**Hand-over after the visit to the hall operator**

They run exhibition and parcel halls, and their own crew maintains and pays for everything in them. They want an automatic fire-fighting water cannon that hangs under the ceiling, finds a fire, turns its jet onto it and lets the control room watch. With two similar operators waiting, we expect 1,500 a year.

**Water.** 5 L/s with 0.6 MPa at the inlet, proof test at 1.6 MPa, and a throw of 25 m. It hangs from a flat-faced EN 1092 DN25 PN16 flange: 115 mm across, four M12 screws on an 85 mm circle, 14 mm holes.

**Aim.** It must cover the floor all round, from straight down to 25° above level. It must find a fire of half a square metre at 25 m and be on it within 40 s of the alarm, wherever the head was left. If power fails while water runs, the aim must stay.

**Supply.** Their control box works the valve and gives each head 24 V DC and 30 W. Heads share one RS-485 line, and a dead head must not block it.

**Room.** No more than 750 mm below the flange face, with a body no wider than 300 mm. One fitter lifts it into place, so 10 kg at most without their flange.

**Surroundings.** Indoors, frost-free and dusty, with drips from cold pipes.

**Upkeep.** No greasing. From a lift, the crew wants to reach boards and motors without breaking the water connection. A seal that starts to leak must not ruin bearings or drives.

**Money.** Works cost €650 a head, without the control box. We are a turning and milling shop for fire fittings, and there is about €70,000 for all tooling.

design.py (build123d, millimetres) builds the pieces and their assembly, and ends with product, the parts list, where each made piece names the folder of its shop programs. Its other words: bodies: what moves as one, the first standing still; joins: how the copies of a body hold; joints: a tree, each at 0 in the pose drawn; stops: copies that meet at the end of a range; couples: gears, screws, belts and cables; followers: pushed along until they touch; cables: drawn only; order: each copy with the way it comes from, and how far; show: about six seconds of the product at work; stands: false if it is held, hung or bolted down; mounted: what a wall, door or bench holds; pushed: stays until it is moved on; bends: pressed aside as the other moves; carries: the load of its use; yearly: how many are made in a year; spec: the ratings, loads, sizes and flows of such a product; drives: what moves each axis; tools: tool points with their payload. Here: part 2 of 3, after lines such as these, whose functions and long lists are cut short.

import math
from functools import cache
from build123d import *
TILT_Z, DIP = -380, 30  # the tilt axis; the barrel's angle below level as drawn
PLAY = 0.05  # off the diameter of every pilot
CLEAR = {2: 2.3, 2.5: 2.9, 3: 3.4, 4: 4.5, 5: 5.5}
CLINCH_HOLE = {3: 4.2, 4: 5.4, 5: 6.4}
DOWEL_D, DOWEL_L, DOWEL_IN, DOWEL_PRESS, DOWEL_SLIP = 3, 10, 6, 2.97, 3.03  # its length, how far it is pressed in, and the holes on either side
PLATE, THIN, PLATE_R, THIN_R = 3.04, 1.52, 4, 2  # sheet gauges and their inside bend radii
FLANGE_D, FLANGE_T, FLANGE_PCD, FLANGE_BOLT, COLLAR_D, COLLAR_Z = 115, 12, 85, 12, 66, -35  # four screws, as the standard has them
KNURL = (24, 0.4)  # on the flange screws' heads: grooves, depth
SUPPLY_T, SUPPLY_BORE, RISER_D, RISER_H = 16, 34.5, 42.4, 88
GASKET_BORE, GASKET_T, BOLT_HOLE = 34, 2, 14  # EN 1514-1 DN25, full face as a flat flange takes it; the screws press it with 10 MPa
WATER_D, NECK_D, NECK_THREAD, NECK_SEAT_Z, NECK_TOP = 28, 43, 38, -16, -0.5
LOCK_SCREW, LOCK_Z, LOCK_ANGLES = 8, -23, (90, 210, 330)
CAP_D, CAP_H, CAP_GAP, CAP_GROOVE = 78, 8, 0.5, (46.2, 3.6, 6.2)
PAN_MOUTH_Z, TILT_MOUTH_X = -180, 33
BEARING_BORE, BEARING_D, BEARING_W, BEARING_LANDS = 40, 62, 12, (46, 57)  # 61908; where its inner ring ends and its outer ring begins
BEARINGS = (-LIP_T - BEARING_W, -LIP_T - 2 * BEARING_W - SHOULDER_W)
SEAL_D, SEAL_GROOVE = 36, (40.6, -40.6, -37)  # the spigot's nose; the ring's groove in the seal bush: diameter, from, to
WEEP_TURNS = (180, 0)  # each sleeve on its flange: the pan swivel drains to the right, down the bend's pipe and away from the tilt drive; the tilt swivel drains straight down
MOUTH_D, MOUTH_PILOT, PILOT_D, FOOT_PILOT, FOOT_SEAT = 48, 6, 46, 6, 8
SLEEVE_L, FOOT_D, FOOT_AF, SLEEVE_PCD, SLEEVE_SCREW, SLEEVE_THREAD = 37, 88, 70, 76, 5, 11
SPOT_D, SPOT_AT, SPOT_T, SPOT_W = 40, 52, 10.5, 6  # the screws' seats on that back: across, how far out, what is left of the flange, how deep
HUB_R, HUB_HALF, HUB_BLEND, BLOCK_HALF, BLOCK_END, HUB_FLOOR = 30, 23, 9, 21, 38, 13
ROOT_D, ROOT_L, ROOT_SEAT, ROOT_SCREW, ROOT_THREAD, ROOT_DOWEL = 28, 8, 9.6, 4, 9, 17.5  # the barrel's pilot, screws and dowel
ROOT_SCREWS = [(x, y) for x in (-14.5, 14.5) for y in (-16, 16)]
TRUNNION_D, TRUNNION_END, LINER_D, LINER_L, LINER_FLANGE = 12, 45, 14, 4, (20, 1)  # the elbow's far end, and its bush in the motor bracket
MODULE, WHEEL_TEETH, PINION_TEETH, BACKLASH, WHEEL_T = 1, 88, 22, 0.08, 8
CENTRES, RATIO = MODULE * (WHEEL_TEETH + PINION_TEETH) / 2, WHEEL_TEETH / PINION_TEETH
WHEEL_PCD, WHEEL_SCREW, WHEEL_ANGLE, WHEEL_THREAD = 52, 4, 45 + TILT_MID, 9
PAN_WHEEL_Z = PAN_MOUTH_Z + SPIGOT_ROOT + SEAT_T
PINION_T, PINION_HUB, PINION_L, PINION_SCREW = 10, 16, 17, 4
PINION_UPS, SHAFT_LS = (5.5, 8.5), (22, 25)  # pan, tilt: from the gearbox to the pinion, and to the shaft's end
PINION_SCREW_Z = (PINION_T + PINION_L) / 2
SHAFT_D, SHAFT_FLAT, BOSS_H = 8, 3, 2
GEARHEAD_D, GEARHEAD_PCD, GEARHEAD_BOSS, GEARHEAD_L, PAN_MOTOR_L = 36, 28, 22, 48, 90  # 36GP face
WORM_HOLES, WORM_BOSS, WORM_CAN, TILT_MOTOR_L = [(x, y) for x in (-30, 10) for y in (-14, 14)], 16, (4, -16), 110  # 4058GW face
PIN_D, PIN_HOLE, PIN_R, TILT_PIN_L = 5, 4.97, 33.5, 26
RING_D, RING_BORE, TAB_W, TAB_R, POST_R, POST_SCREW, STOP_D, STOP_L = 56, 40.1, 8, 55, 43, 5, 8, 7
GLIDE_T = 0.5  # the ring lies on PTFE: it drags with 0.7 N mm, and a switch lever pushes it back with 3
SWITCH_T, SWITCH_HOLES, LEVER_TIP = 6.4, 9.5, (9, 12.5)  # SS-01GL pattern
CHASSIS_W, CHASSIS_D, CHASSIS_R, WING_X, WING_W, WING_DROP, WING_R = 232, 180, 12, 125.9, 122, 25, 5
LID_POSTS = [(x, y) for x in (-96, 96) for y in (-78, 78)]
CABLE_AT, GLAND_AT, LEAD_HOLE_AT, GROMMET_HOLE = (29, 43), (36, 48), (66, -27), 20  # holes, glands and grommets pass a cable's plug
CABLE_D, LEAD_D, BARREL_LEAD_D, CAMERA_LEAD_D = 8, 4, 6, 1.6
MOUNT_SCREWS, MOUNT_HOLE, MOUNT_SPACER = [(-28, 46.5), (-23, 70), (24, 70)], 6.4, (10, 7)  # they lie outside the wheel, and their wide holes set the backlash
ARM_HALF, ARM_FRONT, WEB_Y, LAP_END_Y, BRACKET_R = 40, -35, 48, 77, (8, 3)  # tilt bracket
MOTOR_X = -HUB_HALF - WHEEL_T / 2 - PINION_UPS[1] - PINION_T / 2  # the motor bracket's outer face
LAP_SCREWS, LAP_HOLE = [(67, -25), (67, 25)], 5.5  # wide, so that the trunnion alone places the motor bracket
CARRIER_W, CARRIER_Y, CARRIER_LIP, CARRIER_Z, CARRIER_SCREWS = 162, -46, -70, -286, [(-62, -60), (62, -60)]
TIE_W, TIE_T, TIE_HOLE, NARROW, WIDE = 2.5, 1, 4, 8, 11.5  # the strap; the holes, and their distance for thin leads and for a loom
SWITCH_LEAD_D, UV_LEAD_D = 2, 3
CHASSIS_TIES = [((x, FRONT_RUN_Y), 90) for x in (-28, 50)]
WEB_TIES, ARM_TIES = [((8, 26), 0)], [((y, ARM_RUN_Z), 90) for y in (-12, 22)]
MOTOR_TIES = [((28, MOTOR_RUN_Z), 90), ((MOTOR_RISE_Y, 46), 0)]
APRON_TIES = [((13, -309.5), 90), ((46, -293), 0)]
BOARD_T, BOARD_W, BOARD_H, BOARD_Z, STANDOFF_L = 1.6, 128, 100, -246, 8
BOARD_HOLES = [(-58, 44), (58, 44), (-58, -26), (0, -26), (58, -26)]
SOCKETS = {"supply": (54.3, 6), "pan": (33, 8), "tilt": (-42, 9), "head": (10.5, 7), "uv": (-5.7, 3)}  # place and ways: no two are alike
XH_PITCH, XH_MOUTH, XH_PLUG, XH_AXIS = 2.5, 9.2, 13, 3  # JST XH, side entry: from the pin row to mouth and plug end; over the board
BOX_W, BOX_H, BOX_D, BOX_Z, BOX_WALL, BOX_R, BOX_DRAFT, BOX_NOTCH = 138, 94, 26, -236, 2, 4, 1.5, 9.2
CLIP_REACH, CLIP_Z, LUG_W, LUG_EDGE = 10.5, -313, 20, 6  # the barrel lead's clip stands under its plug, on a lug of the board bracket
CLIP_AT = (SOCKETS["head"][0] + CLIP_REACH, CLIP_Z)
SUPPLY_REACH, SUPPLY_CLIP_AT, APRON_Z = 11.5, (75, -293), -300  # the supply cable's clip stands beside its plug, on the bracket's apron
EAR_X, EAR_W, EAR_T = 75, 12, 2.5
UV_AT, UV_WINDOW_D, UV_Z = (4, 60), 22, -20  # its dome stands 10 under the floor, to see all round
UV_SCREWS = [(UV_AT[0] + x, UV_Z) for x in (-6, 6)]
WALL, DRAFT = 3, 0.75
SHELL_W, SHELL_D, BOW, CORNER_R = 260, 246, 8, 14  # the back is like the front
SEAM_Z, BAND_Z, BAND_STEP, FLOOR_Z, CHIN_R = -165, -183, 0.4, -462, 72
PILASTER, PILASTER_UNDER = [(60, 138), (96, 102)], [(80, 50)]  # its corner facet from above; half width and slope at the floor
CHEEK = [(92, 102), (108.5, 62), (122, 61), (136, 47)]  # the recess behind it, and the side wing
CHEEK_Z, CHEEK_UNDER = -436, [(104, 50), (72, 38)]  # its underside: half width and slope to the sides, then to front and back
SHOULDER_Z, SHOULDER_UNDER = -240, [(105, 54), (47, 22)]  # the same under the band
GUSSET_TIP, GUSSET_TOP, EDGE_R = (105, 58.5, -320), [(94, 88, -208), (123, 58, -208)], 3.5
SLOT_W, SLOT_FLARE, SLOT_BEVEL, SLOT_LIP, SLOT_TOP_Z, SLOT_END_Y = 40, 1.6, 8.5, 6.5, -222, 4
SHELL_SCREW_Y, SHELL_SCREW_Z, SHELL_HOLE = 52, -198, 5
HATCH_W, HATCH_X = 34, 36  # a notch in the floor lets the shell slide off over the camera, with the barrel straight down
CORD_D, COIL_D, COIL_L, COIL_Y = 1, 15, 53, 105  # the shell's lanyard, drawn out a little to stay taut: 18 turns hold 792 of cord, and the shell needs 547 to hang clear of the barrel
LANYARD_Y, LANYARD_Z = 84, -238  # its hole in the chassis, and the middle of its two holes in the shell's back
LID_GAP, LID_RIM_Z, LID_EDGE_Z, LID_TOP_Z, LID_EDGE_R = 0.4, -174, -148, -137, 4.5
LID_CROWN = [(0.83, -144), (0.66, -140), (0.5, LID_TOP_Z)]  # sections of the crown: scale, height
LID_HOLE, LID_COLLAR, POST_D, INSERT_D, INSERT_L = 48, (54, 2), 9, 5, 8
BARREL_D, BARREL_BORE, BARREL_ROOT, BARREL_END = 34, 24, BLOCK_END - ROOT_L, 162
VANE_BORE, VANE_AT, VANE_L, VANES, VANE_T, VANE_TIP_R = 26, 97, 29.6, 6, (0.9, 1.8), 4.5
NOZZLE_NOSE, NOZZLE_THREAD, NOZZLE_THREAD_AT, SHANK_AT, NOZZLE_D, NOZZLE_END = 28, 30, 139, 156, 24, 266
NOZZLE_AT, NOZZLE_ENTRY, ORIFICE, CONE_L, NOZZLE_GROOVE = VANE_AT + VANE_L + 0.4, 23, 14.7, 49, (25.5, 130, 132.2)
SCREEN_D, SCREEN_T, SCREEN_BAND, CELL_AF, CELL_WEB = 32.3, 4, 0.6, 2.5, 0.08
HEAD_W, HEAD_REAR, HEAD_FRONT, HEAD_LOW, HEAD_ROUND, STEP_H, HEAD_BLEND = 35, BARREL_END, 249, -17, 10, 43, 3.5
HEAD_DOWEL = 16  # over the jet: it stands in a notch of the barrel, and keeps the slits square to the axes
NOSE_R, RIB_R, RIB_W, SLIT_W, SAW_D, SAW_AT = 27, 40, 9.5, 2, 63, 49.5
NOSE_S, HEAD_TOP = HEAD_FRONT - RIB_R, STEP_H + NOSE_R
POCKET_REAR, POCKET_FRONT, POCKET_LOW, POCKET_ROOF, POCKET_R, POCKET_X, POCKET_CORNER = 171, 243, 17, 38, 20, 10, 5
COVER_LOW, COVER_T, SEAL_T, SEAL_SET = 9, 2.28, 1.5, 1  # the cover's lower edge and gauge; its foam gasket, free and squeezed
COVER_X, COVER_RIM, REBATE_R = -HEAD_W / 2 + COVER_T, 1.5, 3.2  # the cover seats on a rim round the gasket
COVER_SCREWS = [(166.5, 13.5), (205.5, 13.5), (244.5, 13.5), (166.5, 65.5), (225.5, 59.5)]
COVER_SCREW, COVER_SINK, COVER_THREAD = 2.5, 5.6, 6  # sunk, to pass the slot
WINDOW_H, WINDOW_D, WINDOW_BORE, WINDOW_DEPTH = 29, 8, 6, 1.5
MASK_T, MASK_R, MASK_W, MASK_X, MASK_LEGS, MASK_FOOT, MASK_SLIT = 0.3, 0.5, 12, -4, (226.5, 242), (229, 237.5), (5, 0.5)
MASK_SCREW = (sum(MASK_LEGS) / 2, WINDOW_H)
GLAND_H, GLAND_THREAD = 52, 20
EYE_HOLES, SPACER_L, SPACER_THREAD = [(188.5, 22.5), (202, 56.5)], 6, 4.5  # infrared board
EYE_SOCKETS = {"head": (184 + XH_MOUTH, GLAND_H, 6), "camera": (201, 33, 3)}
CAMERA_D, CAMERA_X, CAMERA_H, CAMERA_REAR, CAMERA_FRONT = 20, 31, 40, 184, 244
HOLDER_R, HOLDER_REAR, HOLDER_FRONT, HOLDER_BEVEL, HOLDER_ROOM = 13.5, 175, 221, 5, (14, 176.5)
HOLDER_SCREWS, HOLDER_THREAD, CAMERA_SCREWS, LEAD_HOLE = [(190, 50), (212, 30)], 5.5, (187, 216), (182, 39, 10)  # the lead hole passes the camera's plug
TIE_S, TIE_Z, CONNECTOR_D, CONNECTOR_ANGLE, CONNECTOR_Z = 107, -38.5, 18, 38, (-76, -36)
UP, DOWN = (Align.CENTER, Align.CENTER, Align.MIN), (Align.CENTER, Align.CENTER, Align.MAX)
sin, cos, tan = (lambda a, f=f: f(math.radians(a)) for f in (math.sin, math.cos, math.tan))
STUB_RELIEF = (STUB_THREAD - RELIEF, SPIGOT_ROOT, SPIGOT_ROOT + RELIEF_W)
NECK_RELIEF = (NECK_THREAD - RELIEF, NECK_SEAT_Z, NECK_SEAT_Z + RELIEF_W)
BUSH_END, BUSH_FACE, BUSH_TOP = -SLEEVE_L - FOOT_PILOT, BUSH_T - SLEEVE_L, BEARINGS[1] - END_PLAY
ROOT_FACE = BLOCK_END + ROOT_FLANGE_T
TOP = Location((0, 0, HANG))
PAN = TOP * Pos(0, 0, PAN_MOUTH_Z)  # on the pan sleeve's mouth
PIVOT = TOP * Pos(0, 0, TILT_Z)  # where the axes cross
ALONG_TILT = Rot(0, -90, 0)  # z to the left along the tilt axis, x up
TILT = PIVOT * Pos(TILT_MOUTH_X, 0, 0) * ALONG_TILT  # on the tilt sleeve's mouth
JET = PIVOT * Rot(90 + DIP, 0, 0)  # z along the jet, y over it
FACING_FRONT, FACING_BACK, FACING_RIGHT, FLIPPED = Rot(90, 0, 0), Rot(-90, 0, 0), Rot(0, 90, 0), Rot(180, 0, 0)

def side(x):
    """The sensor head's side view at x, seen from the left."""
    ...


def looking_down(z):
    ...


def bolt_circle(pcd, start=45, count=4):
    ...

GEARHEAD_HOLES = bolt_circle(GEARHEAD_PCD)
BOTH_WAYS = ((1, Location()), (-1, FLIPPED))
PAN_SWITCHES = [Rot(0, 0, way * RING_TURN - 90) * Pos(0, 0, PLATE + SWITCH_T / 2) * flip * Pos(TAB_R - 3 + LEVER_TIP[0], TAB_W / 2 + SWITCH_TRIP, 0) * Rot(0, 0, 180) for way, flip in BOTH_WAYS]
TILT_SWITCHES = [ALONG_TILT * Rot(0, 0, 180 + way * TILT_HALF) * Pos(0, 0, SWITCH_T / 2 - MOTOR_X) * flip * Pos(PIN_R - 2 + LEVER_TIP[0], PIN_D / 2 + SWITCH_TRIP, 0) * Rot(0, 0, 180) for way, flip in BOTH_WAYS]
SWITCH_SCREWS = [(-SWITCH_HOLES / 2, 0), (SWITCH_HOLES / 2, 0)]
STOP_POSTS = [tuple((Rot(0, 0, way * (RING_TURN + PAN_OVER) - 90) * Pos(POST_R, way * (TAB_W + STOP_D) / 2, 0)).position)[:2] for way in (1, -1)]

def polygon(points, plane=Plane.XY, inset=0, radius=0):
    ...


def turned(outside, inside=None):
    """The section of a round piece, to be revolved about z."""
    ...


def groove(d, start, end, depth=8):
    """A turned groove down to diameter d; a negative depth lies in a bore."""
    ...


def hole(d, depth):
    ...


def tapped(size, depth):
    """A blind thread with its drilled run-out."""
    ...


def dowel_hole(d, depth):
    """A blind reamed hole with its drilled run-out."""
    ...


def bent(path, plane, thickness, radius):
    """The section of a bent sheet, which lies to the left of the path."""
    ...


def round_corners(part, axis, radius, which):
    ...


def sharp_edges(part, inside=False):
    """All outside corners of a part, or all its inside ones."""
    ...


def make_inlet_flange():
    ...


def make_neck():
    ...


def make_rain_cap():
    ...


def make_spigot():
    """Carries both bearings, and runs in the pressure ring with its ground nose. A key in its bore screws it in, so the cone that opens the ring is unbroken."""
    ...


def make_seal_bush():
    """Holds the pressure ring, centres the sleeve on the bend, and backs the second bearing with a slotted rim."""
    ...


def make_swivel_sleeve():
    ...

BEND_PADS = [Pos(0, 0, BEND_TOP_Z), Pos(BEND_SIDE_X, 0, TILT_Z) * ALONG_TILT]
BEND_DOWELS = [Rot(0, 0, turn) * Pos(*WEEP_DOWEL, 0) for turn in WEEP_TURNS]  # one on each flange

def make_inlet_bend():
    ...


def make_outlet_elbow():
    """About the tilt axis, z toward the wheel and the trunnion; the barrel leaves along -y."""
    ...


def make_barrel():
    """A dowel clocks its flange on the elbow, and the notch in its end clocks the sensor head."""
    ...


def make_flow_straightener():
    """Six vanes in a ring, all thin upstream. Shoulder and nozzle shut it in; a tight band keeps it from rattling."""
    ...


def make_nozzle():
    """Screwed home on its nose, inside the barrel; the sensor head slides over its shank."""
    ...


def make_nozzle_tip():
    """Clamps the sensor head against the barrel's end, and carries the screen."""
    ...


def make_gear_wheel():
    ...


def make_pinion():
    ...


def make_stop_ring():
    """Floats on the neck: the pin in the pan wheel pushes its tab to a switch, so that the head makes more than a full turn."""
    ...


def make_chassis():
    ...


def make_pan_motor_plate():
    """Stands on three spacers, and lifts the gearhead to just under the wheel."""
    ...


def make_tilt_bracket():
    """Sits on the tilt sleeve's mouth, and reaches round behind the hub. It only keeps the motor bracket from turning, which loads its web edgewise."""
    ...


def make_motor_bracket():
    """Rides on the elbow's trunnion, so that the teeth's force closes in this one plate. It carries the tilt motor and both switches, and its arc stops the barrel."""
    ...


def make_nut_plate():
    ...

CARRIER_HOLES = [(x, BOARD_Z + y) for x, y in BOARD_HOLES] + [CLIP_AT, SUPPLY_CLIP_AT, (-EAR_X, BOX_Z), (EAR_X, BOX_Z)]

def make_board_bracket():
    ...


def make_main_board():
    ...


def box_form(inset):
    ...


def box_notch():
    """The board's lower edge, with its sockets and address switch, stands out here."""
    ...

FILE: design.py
@cache
def make_board_cover():
    with BuildPart() as part:
        add(box_form(0))
        with BuildSketch():
            SlotCenterToCenter(2 * EAR_X, EAR_W)
        extrude(amount=EAR_T, taper=BOX_DRAFT)
        fillet(sharp_edges(part.part, inside=True), 0.8)
        add([box_form(BOX_WALL), box_notch()], mode=Mode.SUBTRACT)
        with Locations((-EAR_X, 0, EAR_T), (EAR_X, 0, EAR_T)):
            hole(CLEAR[3], EAR_T)
    return part.part


# ---- Shell and lid
def mirrored(quarter):
    """A whole outline from its corner points in the first quadrant."""
    right = quarter + [(x, -y) for x, y in reversed(quarter)]
    return (right + [(-x, y) for x, y in reversed(right)])[::-1]


def plan(plane, inset, radius, size=1):
    """The head's outline from above: straight sides, bowed front and back."""
    x, y, bow = (SHELL_W / 2 - inset) * size, (SHELL_D / 2 - inset) * size, BOW * size
    with BuildSketch(plane) as sketch:
        with BuildLine():
            front = ThreePointArc((-x, bow - y), (0, -y), (x, bow - y))
            back = ThreePointArc((x, y - bow), (0, y), (-x, y - bow))
            Line(front @ 1, back @ 0)
            Line(back @ 1, front @ 0)
        make_face()
        if radius:
            fillet(sketch.vertices(), radius)
    return sketch.sketch


def undercut(z, slopes, inset):
    """Trims a body to an underside at z that slopes up to the sides, and also to front and back if a second slope is given."""
    for plane, (foot, rise) in zip((Plane.XZ, Plane.YZ), slopes):
        half = [(foot - 10, z - 10 * tan(rise)), (foot + 90, z + 90 * tan(rise)), (foot + 90, 0)]
        extrude(polygon(half + [(-u, v) for u, v in reversed(half)], plane, inset), SHELL_W, both=True, mode=Mode.INTERSECT)


@cache
def shell_form(inset):
    """The shell as a solid (inset 0), or the room inside it: a band on a pilaster and two cheeks."""
    seam, height = looking_down(SEAM_Z), SEAM_Z - FLOOR_Z
    with BuildPart() as envelope:
        extrude(plan(seam, inset + BAND_STEP, 0), height - inset, taper=DRAFT)
        fillet(envelope.faces().sort_by(Axis.Z)[0].edges().sort_by(lambda e: abs(e.center().Y))[-2:], CHIN_R - inset)
    with BuildPart() as cheeks:
        extrude(polygon(mirrored(CHEEK), seam, inset), SEAM_Z - CHEEK_Z - inset, taper=DRAFT)
        undercut(CHEEK_Z, CHEEK_UNDER, inset)
    with BuildPart() as band:
        with Locations((0, 0, SEAM_Z)):
            Box(SHELL_W + 10, SHELL_D + 10, SEAM_Z - SHOULDER_Z - inset, align=DOWN)
        undercut(SHOULDER_Z, SHOULDER_UNDER, inset)
    with BuildPart() as form:
        extrude(polygon(mirrored(PILASTER), seam, inset), height + 5, taper=DRAFT)
        undercut(FLOOR_Z, PILASTER_UNDER, inset)
        add([cheeks.part, band.part])
        gusset = [*GUSSET_TOP, (GUSSET_TOP[0][0] - 5, GUSSET_TOP[1][1] - 10, GUSSET_TOP[0][2]), GUSSET_TIP]
        for sx, sy in ((1, 1), (1, -1), (-1, 1), (-1, -1)):
            *top, tip = [(sx * (x - 0.75 * inset), sy * (y - 0.75 * inset), z + inset) for x, y, z in gusset]
            loft([Face(Wire.make_polygon(top)), Vertex(*tip)], ruled=True)
        add(envelope.part, mode=Mode.INTERSECT)
        fillet([e for e in form.edges() if abs(e.center().X) > 110 and abs(e.center().Y) > 100 and e.bounding_box().size.Z > 25], CORNER_R - inset)
    return form.part


def front_y(z):
    """Where the middle of the shell's front lies at height z."""
    return BAND_STEP + (SEAM_Z - z) * tan(DRAFT) - SHELL_D / 2


def along_slot(section):
    """A body that follows the barrel's slot down the front, round the chin and along the floor. section: (out from the slot's edge, depth) from outside in."""
    chin_z = FLOOR_Z + CHIN_R * (1 - sin(DRAFT))
    chin = Axis((0, front_y(chin_z) + CHIN_R * cos(DRAFT), FLOOR_Z + CHIN_R), (1, 0, 0))
    on_front = lambda z: Plane((0, front_y(z), z), x_dir=(1, 0, 0), z_dir=(0, sin(DRAFT), -cos(DRAFT)))
    on_floor = lambda y: Plane((0, y, FLOOR_Z), x_dir=(1, 0, 0), z_dir=(0, 1, 0))
    half = lambda flare: [(SLOT_W / 2 + flare + out, -depth) for out, depth in section]
    whole = lambda plane, flare: polygon(half(flare) + [(-x, y) for x, y in reversed(half(flare))], plane)
    with BuildPart() as body:
        loft([whole(on_front(SLOT_TOP_Z), 0), whole(on_front(chin_z), SLOT_FLARE)], ruled=True)
        revolve(whole(on_front(chin_z), SLOT_FLARE), chin, 90 - DRAFT)
        extrude(whole(on_floor(chin.position.Y), SLOT_FLARE), SLOT_END_Y - chin.position.Y, dir=(0, 1, 0))
        for plane, flare, way in ((on_front(SLOT_TOP_Z), 0, 1), (on_floor(SLOT_END_Y), SLOT_FLARE, -1)):
            points = half(flare)
            revolve(polygon([(0, points[0][1]), *points, (0, points[-1][1])], plane), Axis(plane.origin, way * plane.y_dir), 180)
    return body.part


def ridges(form):
    return sharp_edges(form).filter_by(lambda e: e.bounding_box().min.Z < GUSSET_TIP[2] - 10)


@cache
def shell_outside():
    with BuildPart() as part:
        add(shell_form(0))
        fillet(ridges(part.part), EDGE_R)
        extrude(plan(looking_down(SEAM_Z), 0, CORNER_R + BAND_STEP), SEAM_Z - BAND_Z, taper=DRAFT)
    return part.part


@cache
def shell_openings():
    with BuildPart() as window:
        with Locations((*UV_AT, FLOOR_Z - 1)):
            Cone(UV_WINDOW_D / 2 + 0.3, UV_WINDOW_D / 2, 10, align=UP)
    with BuildPart() as hatch:
        with BuildSketch(Plane.XY.offset(FLOOR_Z - 1)), Locations((HATCH_X / 2, -CAMERA_H)):
            SlotCenterToCenter(HATCH_X, HATCH_W + 1)
        extrude(amount=2 * SLOT_LIP, taper=2)
    return [along_slot([(SLOT_BEVEL + 1.7, -1), (0.5, 4.5), (-0.4, SLOT_LIP + 1.5)]), window.part, hatch.part]


@cache
def shell_room():
    with BuildPart() as room:
        add(shell_form(WALL))
        fillet(ridges(room.part), WALL / 2)
        add(along_slot([(SLOT_BEVEL + 6.5, 0), (WALL, SLOT_LIP)]), mode=Mode.SUBTRACT)  # a lip behind the slot's bevel
    return room.part


SHELL_SCREW_X = SHELL_W / 2 - BAND_STEP - (SEAM_Z - SHELL_SCREW_Z) * tan(DRAFT)


@cache
def make_shell():
    with BuildPart() as part:
        add(shell_outside())
        add(shell_room(), mode=Mode.SUBTRACT)
        add(shell_openings(), mode=Mode.SUBTRACT)
        with Locations(*[Pos(SHELL_W / 2, way * SHELL_SCREW_Y, SHELL_SCREW_Z) * FACING_RIGHT for way in (-1, 1)]):
            hole(SHELL_HOLE, SHELL_W)
        with Locations(*[Pos(0, SHELL_D / 2, LANYARD_Z + way * WIDE / 2) * FACING_BACK for way in (-1, 1)]):
            hole(TIE_HOLE, 2 * WALL)
    return part.part


@cache
def lid_form(inset):
    """The lid as a solid (inset 0), or the room under it: a skirt that stands inside the shell's rim, a round edge and a shallow crown."""
    rim, r, skirt = WALL + BAND_STEP + LID_GAP + inset, LID_EDGE_R - inset, LID_EDGE_Z - LID_EDGE_R
    edge = rim + (skirt - LID_RIM_Z) * tan(DRAFT)
    level = lambda z, by, size=1: plan(Plane.XY.offset(z), by, CORNER_R + 2 - by + 40 * (1 - size), size)
    rounding = [level(skirt + r * sin(a), edge + r * (1 - cos(a))) for a in (0, 20, 40, 60, 80)]
    with BuildPart() as form:
        loft([level(LID_RIM_Z, rim), rounding[0]], ruled=True)
        loft(rounding)
        loft([rounding[-1], *[level(z - inset, edge + r, size) for size, z in LID_CROWN]])
    return form.part


@cache
def lid_outside():
    with BuildPart() as part:
        add(lid_form(0))
        with Locations((0, 0, LID_TOP_Z)):
            Cone(LID_COLLAR[0] / 2, LID_COLLAR[0] / 2 - 0.1, LID_COLLAR[1], align=UP)
        for at, d in (((0, 0), LID_HOLE), (CABLE_AT, GROMMET_HOLE)):
            with Locations((*at, LID_TOP_Z - WALL)):
                Cone(d / 2, d / 2 + 0.1, WALL + LID_COLLAR[1], align=UP, mode=Mode.SUBTRACT)
    return part.part


@cache
def lid_posts():
    """Four cored posts that stand on the chassis, each with a seat for a heat-set insert."""
    foot = PAN_MOUTH_Z + PLATE
    with BuildPart() as post:
        top, cored = LID_EDGE_Z + 3 - foot, LID_EDGE_Z + 1.5 - foot
        revolve(turned([(POST_D, 0), (POST_D + 1, top)], [(INSERT_D, 0), (INSERT_D, INSERT_L + 1), (INSERT_D - 0.4, INSERT_L + 1), (INSERT_D - 1.2, cored), (0, cored), (0, top)]), Axis.Z)
    return [Pos(x, y, foot) * post.part for x, y in LID_POSTS]


@cache
def make_lid():
    with BuildPart() as part:
        add(lid_outside())
        add(lid_form(WALL), mode=Mode.SUBTRACT)
        add(lid_posts())
    return part.part


# ---- Sensor head
def head_outline(plane, low, rib=False):
    """The housing from the side: flat top, round nose and a step; or its middle, with the rib."""
    r = RIB_R if rib else NOSE_R
    with BuildSketch(plane) as sketch:
        Polygon((HEAD_REAR, low), (HEAD_FRONT, low), (HEAD_FRONT, STEP_H), (NOSE_S, STEP_H), (NOSE_S, HEAD_TOP), (HEAD_REAR, HEAD_TOP), align=None)
        with BuildLine():
            nose = CenterArc((NOSE_S, STEP_H), r, 0, 90)
            Polyline(nose @ 1, (NOSE_S, STEP_H), nose @ 0)
        make_face()
        corner = (NOSE_S, HEAD_TOP, 0) if rib else (NOSE_S + NOSE_R, STEP_H, 0)
        fillet(sketch.vertices().sort_by_distance(corner)[0], HEAD_BLEND)
    return sketch.sketch


def pocket_outline(plane=Plane.XY):
    with BuildSketch(plane) as sketch:
        with BuildLine():
            nose = CenterArc((NOSE_S, STEP_H), POCKET_R, 0, 90)
            Polyline(nose @ 1, (POCKET_REAR, STEP_H + POCKET_R), (POCKET_REAR, POCKET_LOW), (POCKET_FRONT, POCKET_LOW), (POCKET_FRONT, POCKET_ROOF), (NOSE_S + POCKET_R, POCKET_ROOF), nose @ 0)
        make_face()
        fillet([v for v in sketch.vertices() if not POCKET_REAR < v.X < POCKET_FRONT], POCKET_CORNER)
    return sketch.sketch


def rebate_outline(inset=0):
    """The gasket's bed, inside the rim that the cover seats on."""
    with BuildSketch() as sketch:
        add(head_outline(Plane.XY, COVER_LOW))
        offset(amount=-COVER_RIM - REBATE_R)
        offset(amount=REBATE_R - inset)
    return sketch.sketch


SAW_CENTRE = (NOSE_S + SAW_AT * cos(45), STEP_H + SAW_AT * sin(45))


@cache
def make_sensor_housing():
    right, left = HEAD_W / 2, -HEAD_W / 2
    with BuildPart() as part:
        extrude(head_outline(side(right), HEAD_LOW), HEAD_W, dir=(-1, 0, 0))
        round_corners(part, Axis.Z, HEAD_ROUND, lambda c: c.Y < HEAD_LOW + 1)
        extrude(head_outline(side(0), 0, rib=True), RIB_W / 2, both=True)
        with Locations((left, COVER_LOW, 0)):  # the cover lies flush in this step
            Box(COVER_X - left, HEAD_TOP, HEAD_FRONT, align=Align.MIN, mode=Mode.SUBTRACT)
        extrude(side(COVER_X) * rebate_outline(), SEAL_SET, dir=(1, 0, 0), mode=Mode.SUBTRACT)
        extrude(pocket_outline(side(POCKET_X)), HEAD_W, dir=(-1, 0, 0), mode=Mode.SUBTRACT)
        with Locations(side(-SLIT_W / 2)), Locations(SAW_CENTRE):
            hole(SAW_D, SLIT_W)
        with Locations((0, 0, HEAD_FRONT)):
            hole(NOZZLE_D, HEAD_FRONT)
            with Locations((0, WINDOW_H)):
                hole(WINDOW_D, WINDOW_DEPTH)
                hole(WINDOW_BORE, HEAD_FRONT - POCKET_FRONT + 2)
        with Locations(Pos(0, 0, HEAD_REAR) * FLIPPED):
            Cone(NOZZLE_D / 2, NOZZLE_D / 2 + 0.5, 0.5, align=DOWN, mode=Mode.SUBTRACT)
            with Locations((0, -GLAND_H)):
                hole(GLAND_THREAD, POCKET_REAR - HEAD_REAR + POCKET_CORNER)
            with Locations((0, -HEAD_DOWEL)):
                dowel_hole(DOWEL_PRESS, DOWEL_IN)
        with Locations(side(COVER_X + SEAL_SET)), Locations(*COVER_SCREWS):
            tapped(COVER_SCREW, COVER_THREAD)
        with Locations(side(POCKET_X)):
            with Locations(*EYE_HOLES, MASK_SCREW):
                tapped(3, SPACER_THREAD)
            with Locations(*HOLDER_SCREWS):
                hole(CLEAR[3], right - POCKET_X)
            with Locations(LEAD_HOLE[:2]):
                hole(LEAD_HOLE[2], right - POCKET_X)
    return part.part


def cover_outline():
    return head_outline(Plane.XY, COVER_LOW + 0.3)


@cache
def make_sensor_cover():
    with BuildPart() as part:
        extrude(cover_outline(), COVER_T)
        with Locations((0, 0, COVER_T)), Locations(*COVER_SCREWS):
            CounterSinkHole(CLEAR[COVER_SCREW] / 2, COVER_SINK / 2, counter_sink_angle=90)
    return part.part


@cache
def make_sensor_gasket():
    """Closed-cell silicone sponge. A third of squeeze takes about 110 N in all, which bows the cover by less than 0.05."""
    with BuildPart() as part:
        extrude(rebate_outline(0.2), SEAL_T, dir=(0, 0, 1))
        extrude(pocket_outline(), SEAL_T, dir=(0, 0, 1), mode=Mode.SUBTRACT)
        with Locations((0, 0, SEAL_T)), Locations(*COVER_SCREWS):
            hole(CLEAR[COVER_SCREW], SEAL_T)
    return part.part


@cache
def make_slit_mask():
    """Two crosswise slits in line give the flame's elevation: the signal peaks on their line and is halved 1 degree off it. The foot bears on the pocket's wall."""
    rear, front = MASK_LEGS
    with BuildPart() as part:
        extrude(bent([(MASK_X, rear), (POCKET_X, rear), (POCKET_X, front), (MASK_X, front)], Plane.XZ.offset(-WINDOW_H), MASK_T, MASK_R), MASK_W / 2, both=True)
        with Locations((POCKET_X - MASK_T, POCKET_LOW, MASK_FOOT[0])):
            Box(MASK_T, WINDOW_H - POCKET_LOW, MASK_FOOT[1] - MASK_FOOT[0], align=Align.MIN)
        with BuildSketch(Plane.XY.offset(rear)), Locations((0, WINDOW_H)):
            SlotOverall(*MASK_SLIT)
        extrude(amount=front - rear, mode=Mode.SUBTRACT)
        with Locations(side(POCKET_X - MASK_T)), Locations(MASK_SCREW):
            hole(CLEAR[3], MASK_T)
    return part.part


def holder_outline(z=0):
    with BuildSketch(Plane.XY.offset(z)) as sketch:
        with BuildLine():
            back = CenterArc((CAMERA_X, CAMERA_H), HOLDER_R, -90, 180)
            Polyline(back @ 1, (HEAD_W / 2, CAMERA_H + HOLDER_R), (HEAD_W / 2, CAMERA_H - HOLDER_R), back @ 0)
        make_face()
    return sketch.sketch


@cache
def make_camera_holder():
    with BuildPart() as part:
        extrude(holder_outline(HOLDER_REAR), HOLDER_FRONT - HOLDER_REAR)
        chamfer([e for e in part.faces().sort_by(Axis.Z)[0].edges() if e.center().X > HEAD_W / 2 + 1], HOLDER_BEVEL)
        with Locations((CAMERA_X, CAMERA_H, HOLDER_FRONT)):
            hole(CAMERA_D, HOLDER_FRONT - CAMERA_REAR)
            hole(HOLDER_ROOM[0], HOLDER_FRONT - HOLDER_ROOM[1])
            Cone(CAMERA_D / 2 - 0.5, CAMERA_D / 2 + 0.5, 1, align=DOWN, mode=Mode.SUBTRACT)
        with Locations(side(HEAD_W / 2)):
            with Locations(*HOLDER_SCREWS):
                tapped(3, HOLDER_THREAD)
            with Locations(LEAD_HOLE[:2]):
                hole(LEAD_HOLE[2], CAMERA_X - HEAD_W / 2)
        with Locations(*[Pos(CAMERA_X + HOLDER_R, CAMERA_H, s) * FACING_RIGHT for s in CAMERA_SCREWS]):
            hole(2.5, HOLDER_R / 2)
    return part.part


# ---- Bought parts
@cache
def make_round(*outside, bore=0):
    with BuildPart() as part:
        revolve(turned(list(outside), [(bore, outside[0][1]), (bore, outside[-1][1])]), Axis.Z)
    return part.part


@cache
def make_screw(standard, size, length):
    """ISO 4762 cap, ISO 7380 button, ISO 7045 pan or ISO 4026 set screw."""
    head_d, head_h, key = {4762: {2: (3.8, 2, 1.5), 4: (7, 4, 3), 5: (8.5, 5, 4), 12: (18, 12, 10)}, 7380: {3: (5.7, 1.65, 2), 4: (7.6, 2.2, 2.5), 5: (9.5, 2.75, 3)},
                           7045: {2.5: (5, 2.1, 0), 3: (5.6, 2.4, 0), 4: (8, 3.1, 0)}, 4026: {size: (size, 0, size / 2)}}[standard][size]
    with BuildPart() as part:
        revolve(turned([(0.8 * size, -length), (size, 0.1 * size - length), (size, 0)]), Axis.Z)
        if head_h:
            Cylinder(head_d / 2, head_h, align=UP)
            fillet(part.edges().sort_by(Axis.Z)[-1], head_h * {4762: 0.1, 7380: 0.8, 7045: 0.5}[standard])
        with BuildSketch(Plane.XY.offset(head_h)):
            if key:
                RegularPolygon(key / 2, 6, major_radius=False)
            else:
                Rectangle(size, size / 5)
                Rectangle(size / 5, size)
        extrude(amount=-0.55 * (head_h or size), mode=Mode.SUBTRACT)
    return part.part


@cache
def make_flange_screw():
    """ISO 4762, with a knurled head."""
    with BuildPart() as part:
        add(make_screw(4762, FLANGE_BOLT, 30))
        with BuildSketch(Plane.XY.offset(1)), PolarLocations(0.75 * FLANGE_BOLT, KNURL[0]):
            RegularPolygon(KNURL[1], 4)
        extrude(amount=FLANGE_BOLT, mode=Mode.SUBTRACT)
    return part.part


@cache
def make_sunk_screw(size, head, length):
    """ISO 10642."""
    with BuildPart() as part:
        revolve(turned([(0.8 * size, -length), (size, 0.1 * size - length), (size, (size - head) / 2), (head, 0)]), Axis.Z)
        with BuildSketch():
            RegularPolygon(0.3 * size, 6, major_radius=False)
        extrude(amount=-0.45 * size, mode=Mode.SUBTRACT)
    return part.part


@cache
def make_o_ring(bore, cord):
    with BuildPart() as part:
        Torus((bore + cord) / 2, cord / 2)
    return part.part


@cache
def make_inner_ring():
    with BuildPart() as part:
        revolve(turned([(BEARING_LANDS[0], 0), (BEARING_LANDS[0], BEARING_W)], [(BEARING_BORE, 0), (BEARING_BORE, BEARING_W)]), Axis.Z)
        chamfer(part.edges().filter_by(GeomType.CIRCLE).group_by(SortBy.RADIUS)[0], 0.6)
        groove(BEARING_LANDS[0] - 2, BEARING_W / 3, 2 * BEARING_W / 3)
    return part.part


@cache
def make_outer_ring():
    inner, outer = BEARING_LANDS
    with BuildPart() as part:
        revolve(turned([(BEARING_D, 0), (BEARING_D, BEARING_W)], [(outer, 0), (outer, 0.3), (inner + 0.02, 0.3), (inner + 0.02, BEARING_W - 0.3), (outer, BEARING_W - 0.3), (outer, BEARING_W)]), Axis.Z)
        chamfer(part.edges().filter_by(GeomType.CIRCLE).group_by(SortBy.RADIUS)[-1], 0.6)
        add(make_round((outer, BEARING_W / 3 + 0.01), (outer, 2 * BEARING_W / 3 - 0.01), bore=inner - 1.98))
    return part.part


def make_pin(length, d=PIN_D):
    return make_round((0.8 * d, 0), (d, 0.5), (d, length - 0.5), (0.8 * d, length))

def make_clinch_nut(size):
    d, high = {3: (6.3, 1.5), 4: (7.9, 2), 5: (8.7, 2)}[size]
    return make_round((CLINCH_HOLE[size], -0.9), (CLINCH_HOLE[size], 0), (d, 0), (d, high), bore=size)


def make_grommet():
    d, lip = GROMMET_HOLE + 2.4, 1.5
    return make_round((d - 2, -lip), (d, 0), (GROMMET_HOLE, 0), (GROMMET_HOLE, WALL), (d, WALL), (d - 2, WALL + lip), bore=CABLE_D)


@cache
def make_hexagon(across, high, bore):
    with BuildPart() as part:
        with BuildSketch():
            RegularPolygon(across / 2, 6, major_radius=False)
            Circle(bore / 2, mode=Mode.SUBTRACT)
        extrude(amount=high)
    return part.part


@cache
def make_gland(bore):
    """Body and cap are in halves, and close round a lead that has its plugs on."""
    size, across, dome, high = GLAND_THREAD, 24, 26.7, 29
    with BuildPart() as part:
        add(make_round((size, -8), (size, 0), (0.8 * across, 0), (0.8 * across, 5.5), (dome, 5.5), (dome, high - 6), (dome - 1.5, high - 3), (0.7 * dome, high), bore=bore))
        add(make_hexagon(across, 3.5, bore))
    return part.part


@cache
def make_spacer():
    with BuildPart() as part:
        add(make_hexagon(5, SPACER_L, 3))
        add(make_round((3, -4), (3, 0), (4, 0), (4, 0.8)))
    return part.part


@cache
def make_supply_flange():
    """The mating DN25 PN16 flange on its riser."""
    with BuildPart() as part:
        add(make_round((FLANGE_D, 0), (FLANGE_D, SUPPLY_T - 1), (FLANGE_D - 2, SUPPLY_T), (RISER_D + 5, SUPPLY_T), (RISER_D, SUPPLY_T + 3), (RISER_D, RISER_H), bore=SUPPLY_BORE))
        with Locations((0, 0, SUPPLY_T)), Locations(*bolt_circle(FLANGE_PCD, 0)):
            hole(BOLT_HOLE, SUPPLY_T)
    return part.part


@cache
def make_flange_gasket():
    with BuildPart() as part:
        add(make_round((FLANGE_D, 0), (FLANGE_D, GASKET_T), bore=GASKET_BORE))
        with Locations((0, 0, GASKET_T)), Locations(*bolt_circle(FLANGE_PCD, 0)):
            hole(BOLT_HOLE, GASKET_T)
    return part.part


@cache
def make_pan_motor():
    with BuildPart() as part:
        add(make_round((32, -PAN_MOTOR_L), (34, 1 - PAN_MOTOR_L), (34, 12 - PAN_MOTOR_L), (33, 12 - PAN_MOTOR_L), (33, -GEARHEAD_L), (GEARHEAD_D, -GEARHEAD_L), (GEARHEAD_D, 0)))
        Cylinder(GEARHEAD_BOSS / 2, BOSS_H, align=UP)
        with Locations((0, 0, BOSS_H)):
            hole(SHAFT_D + 0.02, 12 + BOSS_H)
        with Locations(*GEARHEAD_HOLES):
            hole(3, 6)
    return part.part


@cache
def make_tilt_motor():
    with BuildPart() as part:
        with BuildSketch():
            with Locations((-11, 0)):
                RectangleRounded(58, 40, 4)
        extrude(amount=2 * WORM_CAN[1])
        with Locations(Pos(0, *WORM_CAN) * ALONG_TILT):
            add(make_round((31, 40), (31, TILT_MOTOR_L - 13), (30, TILT_MOTOR_L - 13), (30, TILT_MOTOR_L - 1), (28, TILT_MOTOR_L)))
        Cylinder((WORM_BOSS - 0.03) / 2, BOSS_H, align=UP)
        with Locations((0, 0, BOSS_H)):
            hole(SHAFT_D + 0.02, 12 + BOSS_H)
        with Locations(*WORM_HOLES):
            hole(4, 8)
    return part.part


@cache
def make_motor_shaft(length):
    with BuildPart() as part:
        add(make_round((SHAFT_D - 0.02, -12), (SHAFT_D - 0.02, length - 0.4), (SHAFT_D - 0.8, length)))
        with Locations((SHAFT_FLAT + SHAFT_D / 2, 0, length - PINION_L)):
            Box(SHAFT_D, SHAFT_D, length, align=UP, mode=Mode.SUBTRACT)
    return part.part


@cache
def make_limit_switch():
    with BuildPart() as part:
        with Locations((0, 2.2)):
            Box(19.8, 10.2, SWITCH_T)
        with Locations((-8, -4.4), (0.8, -4.4), (8, -4.4)):
            Box(0.5, 3, 2)
        with Locations((0, 0, SWITCH_T / 2)), Locations(*SWITCH_SCREWS):
            hole(CLEAR[2], SWITCH_T)
        add(make_switch_lever(), mode=Mode.SUBTRACT)
    return part.part


@cache
def make_switch_lever():
    x, y = LEVER_TIP
    with BuildPart() as part:
        extrude(polygon([(-9, 3), (-8.7, 3), (-8.7, 7.6), (x, y - 0.3), (x, y), (-9, 7.8)]), 2.4, both=True)
    return part.part


@cache
def make_socket(ways):
    """JST XH side-entry header, on its pin row, with the mouth toward -y."""
    wide = XH_PITCH * (ways - 1) + 4.9
    with BuildPart() as part:
        with Locations((0, -XH_MOUTH, 0)):
            Box(wide, XH_MOUTH + 2.3, 2 * XH_AXIS, align=(Align.CENTER, Align.MIN, Align.MIN))
        add(make_plug(ways, 0), mode=Mode.SUBTRACT)
    return part.part


@cache
def make_plug(ways, tight=0.04):
    wide = XH_PITCH * (ways - 1) + 3.2 + tight
    with BuildPart() as part:
        with Locations((0, -XH_PLUG, XH_AXIS)):
            Box(wide, XH_PLUG - 3.2, 4.2, align=(Align.CENTER, Align.MIN, Align.CENTER))
            with Locations((1.6 - wide / 2, 0, 0), (wide / 2 - 1.6, 0, 0)):  # its keys
                Box(0.8, XH_PLUG - 3.2, XH_AXIS, align=(Align.CENTER, Align.MIN, Align.MIN))
    return part.part


@cache
def make_uv_sensor():
    """A UV tube under a quartz dome, with its 350 V driver in the case."""
    back = WEB_Y + PLATE
    with BuildPart() as part:
        with Locations((*UV_AT, UV_Z - 8)):
            Box(24, 2 * (UV_AT[1] - back), 44, align=DOWN)
            with Locations((0, 0, -44)):
                add(make_round((6, -20), (11, -17), (12, -14), (12, 0)))
        with Locations((UV_AT[0], back + 1, UV_Z - 8)):
            Box(24, 2, 14, align=UP)
        with Locations(Plane.XZ.offset(-back)), Locations(*UV_SCREWS):
            hole(CLEAR[3], 2)
    return part.part


@cache
def make_slit_filter():
    with BuildPart() as part:
        revolve(turned([(2 * POCKET_R, -4), (2 * POCKET_R, 4)], [(2 * POCKET_R - 0.8, -4), (2 * POCKET_R - 0.8, 4)]), Axis.Z, 70)
    return part.part


@cache
def make_screen():
    """Foil honeycomb in a band. It keeps insects out and stays in the jet, which passes along its cells: 6% of the face is foil, and takes about 11 N."""
    step, open_r = CELL_AF + CELL_WEB, SCREEN_D / 2 - SCREEN_BAND
    grid = [(step * (i + j / 2), step * j * sin(60)) for j in range(-7, 8) for i in range(-10, 11)]
    with BuildPart() as part:
        Cylinder(SCREEN_D / 2, SCREEN_T, align=UP)
        with BuildSketch():
            with Locations(*[p for p in grid if math.hypot(*p) < open_r + 0.5]):
                RegularPolygon(CELL_AF / 2, 6, major_radius=False, rotation=30)
            Circle(open_r, mode=Mode.INTERSECT)
        extrude(amount=SCREEN_T, mode=Mode.SUBTRACT)
    return part.part


@cache
def make_clip(d, reach):
    """A P-clip on its screw hole, with the loop toward -x."""
    r, wide = d / 2 + 1, 9.5
    with BuildPart() as part:
        with BuildSketch(Plane.XZ):
            with Locations((-reach, 0)):
                Rectangle(reach + wide / 2, 2, align=Align.MIN)
            with Locations((-reach, r)):
                Circle(r)
                Circle(r - 1, mode=Mode.SUBTRACT)
        extrude(amount=wide / 2, both=True)
        Hole(CLEAR[3] / 2)
    return part.part


@cache
def make_connector():
    """GX16 coupling; the field cable comes in at the angled plug on top."""
    low, high = CONNECTOR_Z
    with BuildPart() as part:
        add(make_round((12, low), (15, low + 4), (15, low + 14), (CONNECTOR_D, low + 14), (CONNECTOR_D, low + 24), (15, low + 24), (15, high - 12), (CONNECTOR_D, high - 12), (CONNECTOR_D, high)))
        with Locations(Pos(0, 0, high - 12) * Rot(-90, 0, 0)):
            Cylinder(6, 20, align=UP)
    return part.part


@cache
def make_tie(d, other, wide):
    """A cable tie round a tube of diameter d and whatever lies on it toward +x."""
    big, small = d / 2, other / 2
    lean = math.degrees(math.acos((big - small) / (big + small)))
    with BuildPart() as part:
        for grow, mode in ((1, Mode.ADD), (0, Mode.SUBTRACT)):
            on = lambda x, r, a: (x + (r + grow) * cos(a), (r + grow) * sin(a))
            with BuildSketch():
                with BuildLine():
                    first = ThreePointArc(*[on(0, big, a) for a in (lean, 180, -lean)])
                    second = ThreePointArc(*[on(big + small, small, a) for a in (-lean, 0, lean)])
                    Line(first @ 1, second @ 0)
                    Line(second @ 1, first @ 0)
                make_face()
            extrude(amount=wide / 2, both=True, mode=mode)
        with Locations((-big - 0.5, 0, 0)):
            Box(2.5, 4, wide + 1, align=(Align.MAX, Align.CENTER, Align.CENTER))
    return part.part


@cache
def make_shell_lanyard():
    """A coiled cord, drawn as a tube. Its hook goes round the chassis' back edge, and its loop through two holes in the shell."""
    grip, reach = math.sqrt(TIE_HOLE**2 - CORD_D**2) / 2, (COIL_D - CORD_D) / 2
    high, back = WIDE / 2 - grip, -front_y(LANYARD_Z + WIDE / 2)
    held = [(LANYARD_Y + grip, PAN_MOUTH_Z, CHASSIS_D / 2, PAN_MOUTH_Z + PLATE), (back - WALL - 0.3, LANYARD_Z - high, back, LANYARD_Z + high)]
    ends = [(CHASSIS_D / 2, PAN_MOUTH_Z - CORD_D, COIL_Y - reach, PAN_MOUTH_Z), (COIL_Y + reach, LANYARD_Z + high, back, LANYARD_Z + high + CORD_D)]
    with BuildPart() as part:
        with BuildSketch(Plane.YZ):
            for bars, grow, mode in ((ends, 0, Mode.ADD), (held, CORD_D, Mode.ADD), (held, 0, Mode.SUBTRACT)):
                for y, z, far, top in bars:
                    with Locations((y - grow, z - grow)):
                        Rectangle(far - y + 2 * grow, top - z + 2 * grow, align=Align.MIN, mode=mode)
        extrude(amount=CORD_D / 2, both=True)
        with Locations((0, COIL_Y, PAN_MOUTH_Z - CORD_D / 2 - COIL_L)):
            add(make_round((COIL_D, 0), (COIL_D, COIL_L), bore=COIL_D - 2 * CORD_D))
    return part.part


@cache
def make_lead_tie(sheet, span, high):
    """A cable tie through two holes of a sheet, which lies under z = 0, round leads that run along y and stand this high."""
    wide = span - math.sqrt(TIE_HOLE**2 - TIE_W**2)
    with BuildPart() as part:
        with BuildSketch(Plane.XZ) as strap:
            with Locations((0, (high - sheet) / 2)):
                RectangleRounded(wide + 2 * TIE_T, sheet + high + 2 * TIE_T, TIE_T)
                Rectangle(wide, sheet + high, mode=Mode.SUBTRACT)
        extrude(strap.sketch, TIE_W / 2, both=True)
        with Locations((0, 0, high + TIE_T)):
            Box(4, TIE_W + 1, 2.5, align=UP)
    return part.part


# ---- Places
ELBOW = PIVOT * ALONG_TILT * Rot(0, 0, -DIP)
PAN_WHEEL = TOP * Pos(0, 0, PAN_WHEEL_Z)
TILT_WHEEL = ELBOW * Pos(0, 0, HUB_HALF) * Rot(0, 0, 45 - WHEEL_ANGLE + 90)
MOUNT = PAN * Pos(0, 0, PLATE + MOUNT_SPACER[1])
PAN_MOTOR = MOUNT * Pos(0, CENTRES, 0)
MOTOR_BRACKET = PIVOT * Plane.YZ.offset(MOTOR_X).location
TILT_MOTOR = PIVOT * Pos(MOTOR_X, 0, CENTRES) * FACING_RIGHT * Rot(0, 0, -90)
SHAFTS = [motor * Rot(0, 0, 90 + 180 / PINION_TEETH) for motor in (PAN_MOTOR, TILT_MOTOR)]
PINIONS = [shaft * Pos(0, 0, up) for shaft, up in zip(SHAFTS, PINION_UPS)]
SWITCHES = [PAN * place for place in PAN_SWITCHES] + [PIVOT * place for place in TILT_SWITCHES]
SWITCH_TOPS = [place * flip * Pos(0, 0, SWITCH_T / 2) for place, (_, flip) in zip(SWITCHES, BOTH_WAYS * 2)]
SWIVELS = [PAN, TILT]
CARRIER = TOP * Pos(0, CARRIER_Y, 0) * FACING_FRONT
BOARD = CARRIER * Pos(0, BOARD_Z, STANDOFF_L - THIN)
EYE = JET * side(POCKET_X - SPACER_L).location
PORTS = {name: (BOARD * Pos(x, XH_MOUTH - BOARD_H / 2, BOARD_T), ways) for name, (x, ways) in SOCKETS.items()}
PORTS |= {"eye " + name: (EYE * Pos(s, h, BOARD_T) * Rot(0, 0, -90), ways) for name, (s, h, ways) in EYE_SOCKETS.items()}
SIDES = [TOP * Rot(0, 0, turn) * Pos(0, way * SHELL_SCREW_Y, SHELL_SCREW_Z) * FACING_RIGHT for turn in (0, 180) for way in (-1, 1)]
CONNECTOR_AT = tuple((NECK_D - PLAY + CONNECTOR_D) / 2 * f(CONNECTOR_ANGLE) for f in (cos, sin))
SUPPLY = TOP * Pos(0, 0, GASKET_T)
CAP = TOP * Pos(0, 0, LID_TOP_Z + CAP_GAP)
CLIP = CARRIER * Pos(*CLIP_AT, STANDOFF_L - THIN)
SUPPLY_CLIP = CARRIER * Pos(*SUPPLY_CLIP_AT, STANDOFF_L - THIN) * Rot(0, 0, 180)
ARM, WEB = PIVOT * Plane.YZ.offset(TILT_MOUTH_X).location, PIVOT * Plane.XZ.offset(-WEB_Y - PLATE).location
middle = lambda cut: (cut[1] + cut[2]) / 2


def each(frame, points, z=0, turn=Location()):
    return [frame * Pos(x, y, z) * turn for x, y in points]


def tied(frame, ties, z=0, face=Location()):
    return [frame * Pos(*at, z) * Rot(0, 0, turn) * face for at, turn in ties]


if __name__ == "__main__":
    assembly = Compound(children=[
        SUPPLY * make_supply_flange(),  # Supply flange-1
        *[place * make_flange_screw() for place in each(SUPPLY, bolt_circle(FLANGE_PCD, 0), SUPPLY_T)],  # Flange screw
        TOP * make_flange_gasket(),  # Flange gasket-1
        TOP * make_inlet_flange(),  # Inlet flange-1
        *[TOP * Rot(0, 0, a) * Pos((NECK_D - PLAY) / 2 + 10, 0, LOCK_Z) * FACING_RIGHT * make_screw(4026, LOCK_SCREW, 10) for a in LOCK_ANGLES],  # Collar screw
        TOP * make_neck(),  # Neck-1
        TOP * Pos(0, 0, middle(NECK_RELIEF)) * make_o_ring(35.5, 2),  # Neck ring-1
        CAP * make_rain_cap(),  # Rain cap-1
        CAP * Pos(0, 0, middle(CAP_GROOVE)) * make_o_ring(42.5, 2),  # Cap ring-1
        TOP * Pos(*CONNECTOR_AT, 0) * make_connector(),  # Supply connector-1
        TOP * Pos(0, 0, TIE_Z) * Rot(0, 0, CONNECTOR_ANGLE) * make_tie(NECK_D - PLAY, CONNECTOR_D, 3.6),  # Neck tie-1
        TOP * make_inlet_bend(),  # Inlet bend-1
        *[place * Rot(0, 0, turn) * make_swivel_sleeve() for place, turn in zip(SWIVELS, WEEP_TURNS)],  # Swivel sleeve
        *[place * make_seal_bush() for place in SWIVELS],  # Seal bush
        *[place * make_spigot() for place in SWIVELS],  # Spigot
        *[place * Pos(0, 0, middle(STUB_RELIEF)) * make_o_ring(33.5, 2) for place in SWIVELS],  # Stub ring
        *[place * Pos(0, 0, BUSH_END - 1) * make_o_ring(41, 2.5) for place in SWIVELS],  # Foot ring
        *[place * Pos(0, 0, middle(SEAL_GROOVE)) * make_o_ring(35.5, 2.65) for place in SWIVELS],  # Pressure ring
        *[place * Pos(0, 0, z) * make_inner_ring() for place in SWIVELS for z in BEARINGS],  # Bearing inner ring
        *[place * Pos(0, 0, z) * make_outer_ring() for place in SWIVELS for z in BEARINGS],  # Bearing outer ring
        *[place * make_screw(4762, SLEEVE_SCREW, 20) for frame in SWIVELS for place in each(frame, bolt_circle(SLEEVE_PCD), -SLEEVE_L - SPOT_T, FLIPPED)],  # Foot screw
        *[place * make_screw(7380, SLEEVE_SCREW, 12) for frame in SWIVELS for place in each(frame, bolt_circle(SLEEVE_PCD), PLATE)],  # Mouth screw
        ELBOW * make_outlet_elbow(),  # Outlet elbow-1
        *[place * make_gear_wheel() for place in (PAN_WHEEL, TILT_WHEEL)],  # Gear wheel
        *[place * make_screw(7380, WHEEL_SCREW, 14) for frame in (PAN_WHEEL, TILT_WHEEL) for place in each(frame, bolt_circle(WHEEL_PCD, WHEEL_ANGLE), WHEEL_T)],  # Wheel screw
        PAN_WHEEL * Pos(0, PIN_R, WHEEL_T - 18) * make_pin(18),  # Pan pin-1
        TILT_WHEEL * Pos(0, PIN_R, 0) * make_pin(TILT_PIN_L),  # Tilt pin-1
        PAN * Pos(0, 0, MOUTH_PILOT) * make_round((MOUTH_D, 0), (MOUTH_D, GLIDE_T), bore=RING_BORE),  # Glide washer-1
        PAN * Pos(0, 0, MOUTH_PILOT + GLIDE_T) * make_stop_ring(),  # Stop ring-1
        *[place * make_round((STOP_D, 0), (STOP_D, STOP_L), bore=POST_SCREW + 0.2) for place in each(PAN, STOP_POSTS, PLATE)],  # Stop post
        *[place * make_screw(7380, POST_SCREW, 12) for place in each(PAN, STOP_POSTS, PLATE + STOP_L)],  # Post screw
        *[place * make_clinch_nut(POST_SCREW) for place in each(PAN, STOP_POSTS + MOUNT_SCREWS, 0, FLIPPED)],  # Post nut
        PAN * make_chassis(),  # Chassis-1
        *[place * make_round((MOUNT_SPACER[0], 0), MOUNT_SPACER, bore=POST_SCREW + 0.2) for place in each(PAN, MOUNT_SCREWS, PLATE)],  # Plate spacer
        MOUNT * make_pan_motor_plate(),  # Pan motor plate-1
        *[place * make_round((10, 0), (10, 1), bore=5.3) for place in each(MOUNT, MOUNT_SCREWS, PLATE)],  # Plate washer
        *[place * make_screw(4762, POST_SCREW, 16) for place in each(MOUNT, MOUNT_SCREWS, PLATE + 1)],  # Plate screw
        PAN_MOTOR * make_pan_motor(),  # Pan motor-1
        SHAFTS[0] * make_motor_shaft(SHAFT_LS[0]),  # Pan motor shaft-1
        *[place * make_screw(7380, 3, 8) for place in each(PAN_MOTOR, GEARHEAD_HOLES, PLATE)],  # Pan motor screw
        PIVOT * make_tilt_bracket(),  # Tilt bracket-1
        MOTOR_BRACKET * make_motor_bracket(),  # Motor bracket-1
        MOTOR_BRACKET * Pos(0, 0, PLATE) * make_round((LINER_D + 0.04, -LINER_L), (LINER_D + 0.04, 0), (LINER_FLANGE[0], 0), LINER_FLANGE, bore=TRUNNION_D),  # Trunnion bush-1
        *[place * make_round((9, 0), (9, 0.8), bore=4.3) for place in each(MOTOR_BRACKET, LAP_SCREWS, 0, FLIPPED)],  # Lap washer
        *[place * make_screw(4762, 4, 10) for place in each(MOTOR_BRACKET, LAP_SCREWS, -0.8, FLIPPED)],  # Lap screw
        *[place * make_clinch_nut(4) for place in each(MOTOR_BRACKET, LAP_SCREWS, 2 * PLATE)],  # Lap nut
        CLIP * make_clip(BARREL_LEAD_D, CLIP_REACH),  # Lead clip-1
        SUPPLY_CLIP * make_clip(CABLE_D, SUPPLY_REACH),  # Supply clip-1
        *[place * Pos(0, 0, 2) * make_screw(7045, 3, 6) for place in (CLIP, SUPPLY_CLIP)],  # Clip screw
        *[place * make_lead_tie(PLATE, NARROW, SWITCH_LEAD_D) for place in tied(PAN, CHASSIS_TIES, PLATE)],  # Chassis tie
        *[place * make_lead_tie(PLATE, NARROW, UV_LEAD_D) for place in tied(WEB, WEB_TIES, 0, FLIPPED)],  # Web tie
        *[place * make_lead_tie(PLATE, WIDE, LEAD_D) for place in tied(ARM, ARM_TIES) + tied(MOTOR_BRACKET, MOTOR_TIES, 0, FLIPPED)],  # Loom tie
        *[place * make_lead_tie(THIN, NARROW, UV_LEAD_D) for place in tied(CARRIER, APRON_TIES, -THIN, FLIPPED)],  # Apron tie
        TILT_MOTOR * make_tilt_motor(),  # Tilt motor-1
        SHAFTS[1] * make_motor_shaft(SHAFT_LS[1]),  # Tilt motor shaft-1
        *[place * make_screw(7380, 4, 8) for place in each(TILT_MOTOR, WORM_HOLES, PLATE)],  # Tilt motor screw
        *[place * make_pinion() for place in PINIONS],  # Pinion
        *[place * Pos(SHAFT_FLAT + 5, 0, PINION_SCREW_Z) * FACING_RIGHT * make_screw(4026, PINION_SCREW, 5) for place in PINIONS],  # Pinion screw
        *[place * make_limit_switch() for place in SWITCHES],  # Limit switch
        *[place * make_switch_lever() for place in SWITCHES],  # Switch lever
        *[place * make_screw(4762, 2, 12) for top in SWITCH_TOPS for place in each(top, SWITCH_SCREWS)],  # Switch screw
        *[top * Pos(0, 0, -SWITCH_T - PLATE - THIN) * make_nut_plate() for top in SWITCH_TOPS],  # Nut plate
        PIVOT * make_uv_sensor(),  # UV sensor-1
        *[PIVOT * Pos(x, WEB_Y + PLATE + 2, z) * FACING_BACK * make_screw(7045, 3, 6) for x, z in UV_SCREWS],  # UV screw
        TOP * make_board_bracket(),  # Board bracket-1
        *[place * make_clinch_nut(4) for place in each(PAN, CARRIER_SCREWS, -THIN, FLIPPED) + [place * Pos(0, 0, WING_X - PLATE) * FLIPPED for place in SIDES]],  # Clinch nut
        *[place * make_screw(7380, 4, 8) for place in each(PAN, CARRIER_SCREWS, PLATE)],  # Bracket screw
        *[place * make_round((CLINCH_HOLE[3], 0), (CLINCH_HOLE[3], STANDOFF_L), bore=3) for place in each(CARRIER, CARRIER_HOLES[:-2], -THIN)],  # Standoff
        *[place * make_clinch_nut(3) for place in each(CARRIER, CARRIER_HOLES[-2:], -THIN, FLIPPED)],  # Cover nut
        BOARD * make_main_board(),  # Main board-1
        *[place * make_screw(7045, 3, 6) for place in each(BOARD, BOARD_HOLES, BOARD_T) + each(EYE, EYE_HOLES, BOARD_T) + each(CARRIER, CARRIER_HOLES[-2:], EAR_T)],  # Board screw
        CARRIER * Pos(0, BOX_Z, 0) * make_board_cover(),  # Board cover-1
        *[place * make_socket(3) for place, ways in PORTS.values() if ways == 3],  # Small socket
        *[place * make_plug(3) for place, ways in PORTS.values() if ways == 3],  # Small plug
        *[place * make_socket(6) for place, ways in PORTS.values() if ways == 6],  # Large socket
        *[place * make_plug(6) for place, ways in PORTS.values() if ways == 6],  # Large plug
        PORTS["head"][0] * make_socket(7),  # Head socket-1
        PORTS["head"][0] * make_plug(7),  # Head plug-1
        PORTS["pan"][0] * make_socket(8),  # Pan socket-1
        PORTS["pan"][0] * make_plug(8),  # Pan plug-1
        PORTS["tilt"][0] * make_socket(9),  # Tilt socket-1
        PORTS["tilt"][0] * make_plug(9),  # Tilt plug-1
        PAN * Pos(*GLAND_AT, 0) * FLIPPED * make_gland(CABLE_D),  # Supply gland-1
        PAN * Pos(*GLAND_AT, PLATE) * make_hexagon(26, 5, GLAND_THREAD),  # Gland nut-1
        *[place * make_grommet() for place in (PAN * Pos(*LEAD_HOLE_AT, 0), TOP * Pos(*CABLE_AT, LID_TOP_Z - WALL))],  # Grommet
        TOP * make_lid(),  # Lid-1
        *[place * make_round((INSERT_D, -INSERT_L), (INSERT_D, 0), bore=4) for place in each(PAN, LID_POSTS, PLATE, FLIPPED)],  # Lid insert
        *[place * make_screw(7045, 4, 10) for place in each(PAN, LID_POSTS, 0, FLIPPED)],  # Lid screw
        TOP * make_shell(),  # Shell-1
        *[place * Pos(0, 0, SHELL_SCREW_X + 0.03) * make_screw(7380, 4, 10) for place in SIDES],  # Shell screw
        TOP * make_shell_lanyard(),  # Shell lanyard-1
        JET * make_barrel(),  # Barrel-1
        JET * Pos(0, 0, BLOCK_END - (ROOT_L + ROOT_SEAT) / 2) * make_o_ring(24, 2),  # Barrel ring-1
        *[place * make_screw(4762, ROOT_SCREW, 16) for place in each(JET, ROOT_SCREWS, ROOT_FACE)],  # Barrel screw
        *[JET * Pos(0, h, s) * make_pin(DOWEL_L, DOWEL_D) for h, s in ((ROOT_DOWEL, BLOCK_END - DOWEL_IN), (HEAD_DOWEL, HEAD_REAR + DOWEL_IN - DOWEL_L))],  # Dowel
        *[TOP * pad * place * Pos(0, 0, -DOWEL_IN) * make_pin(DOWEL_L, DOWEL_D) for pad, place in zip(BEND_PADS, BEND_DOWELS)],  # Dowel
        JET * Pos(0, 0, TIE_S) * Rot(0, 0, 90) * make_tie(BARREL_D, 2 * BARREL_LEAD_D, 2.5),  # Barrel tie-1
        JET * Pos(0, 0, VANE_AT) * make_flow_straightener(),  # Flow straightener-1
        JET * make_nozzle(),  # Nozzle-1
        JET * Pos(0, 0, middle(NOZZLE_GROOVE)) * make_o_ring(25.3, 1.5),  # Nozzle ring-1
        JET * make_nozzle_tip(),  # Nozzle tip-1
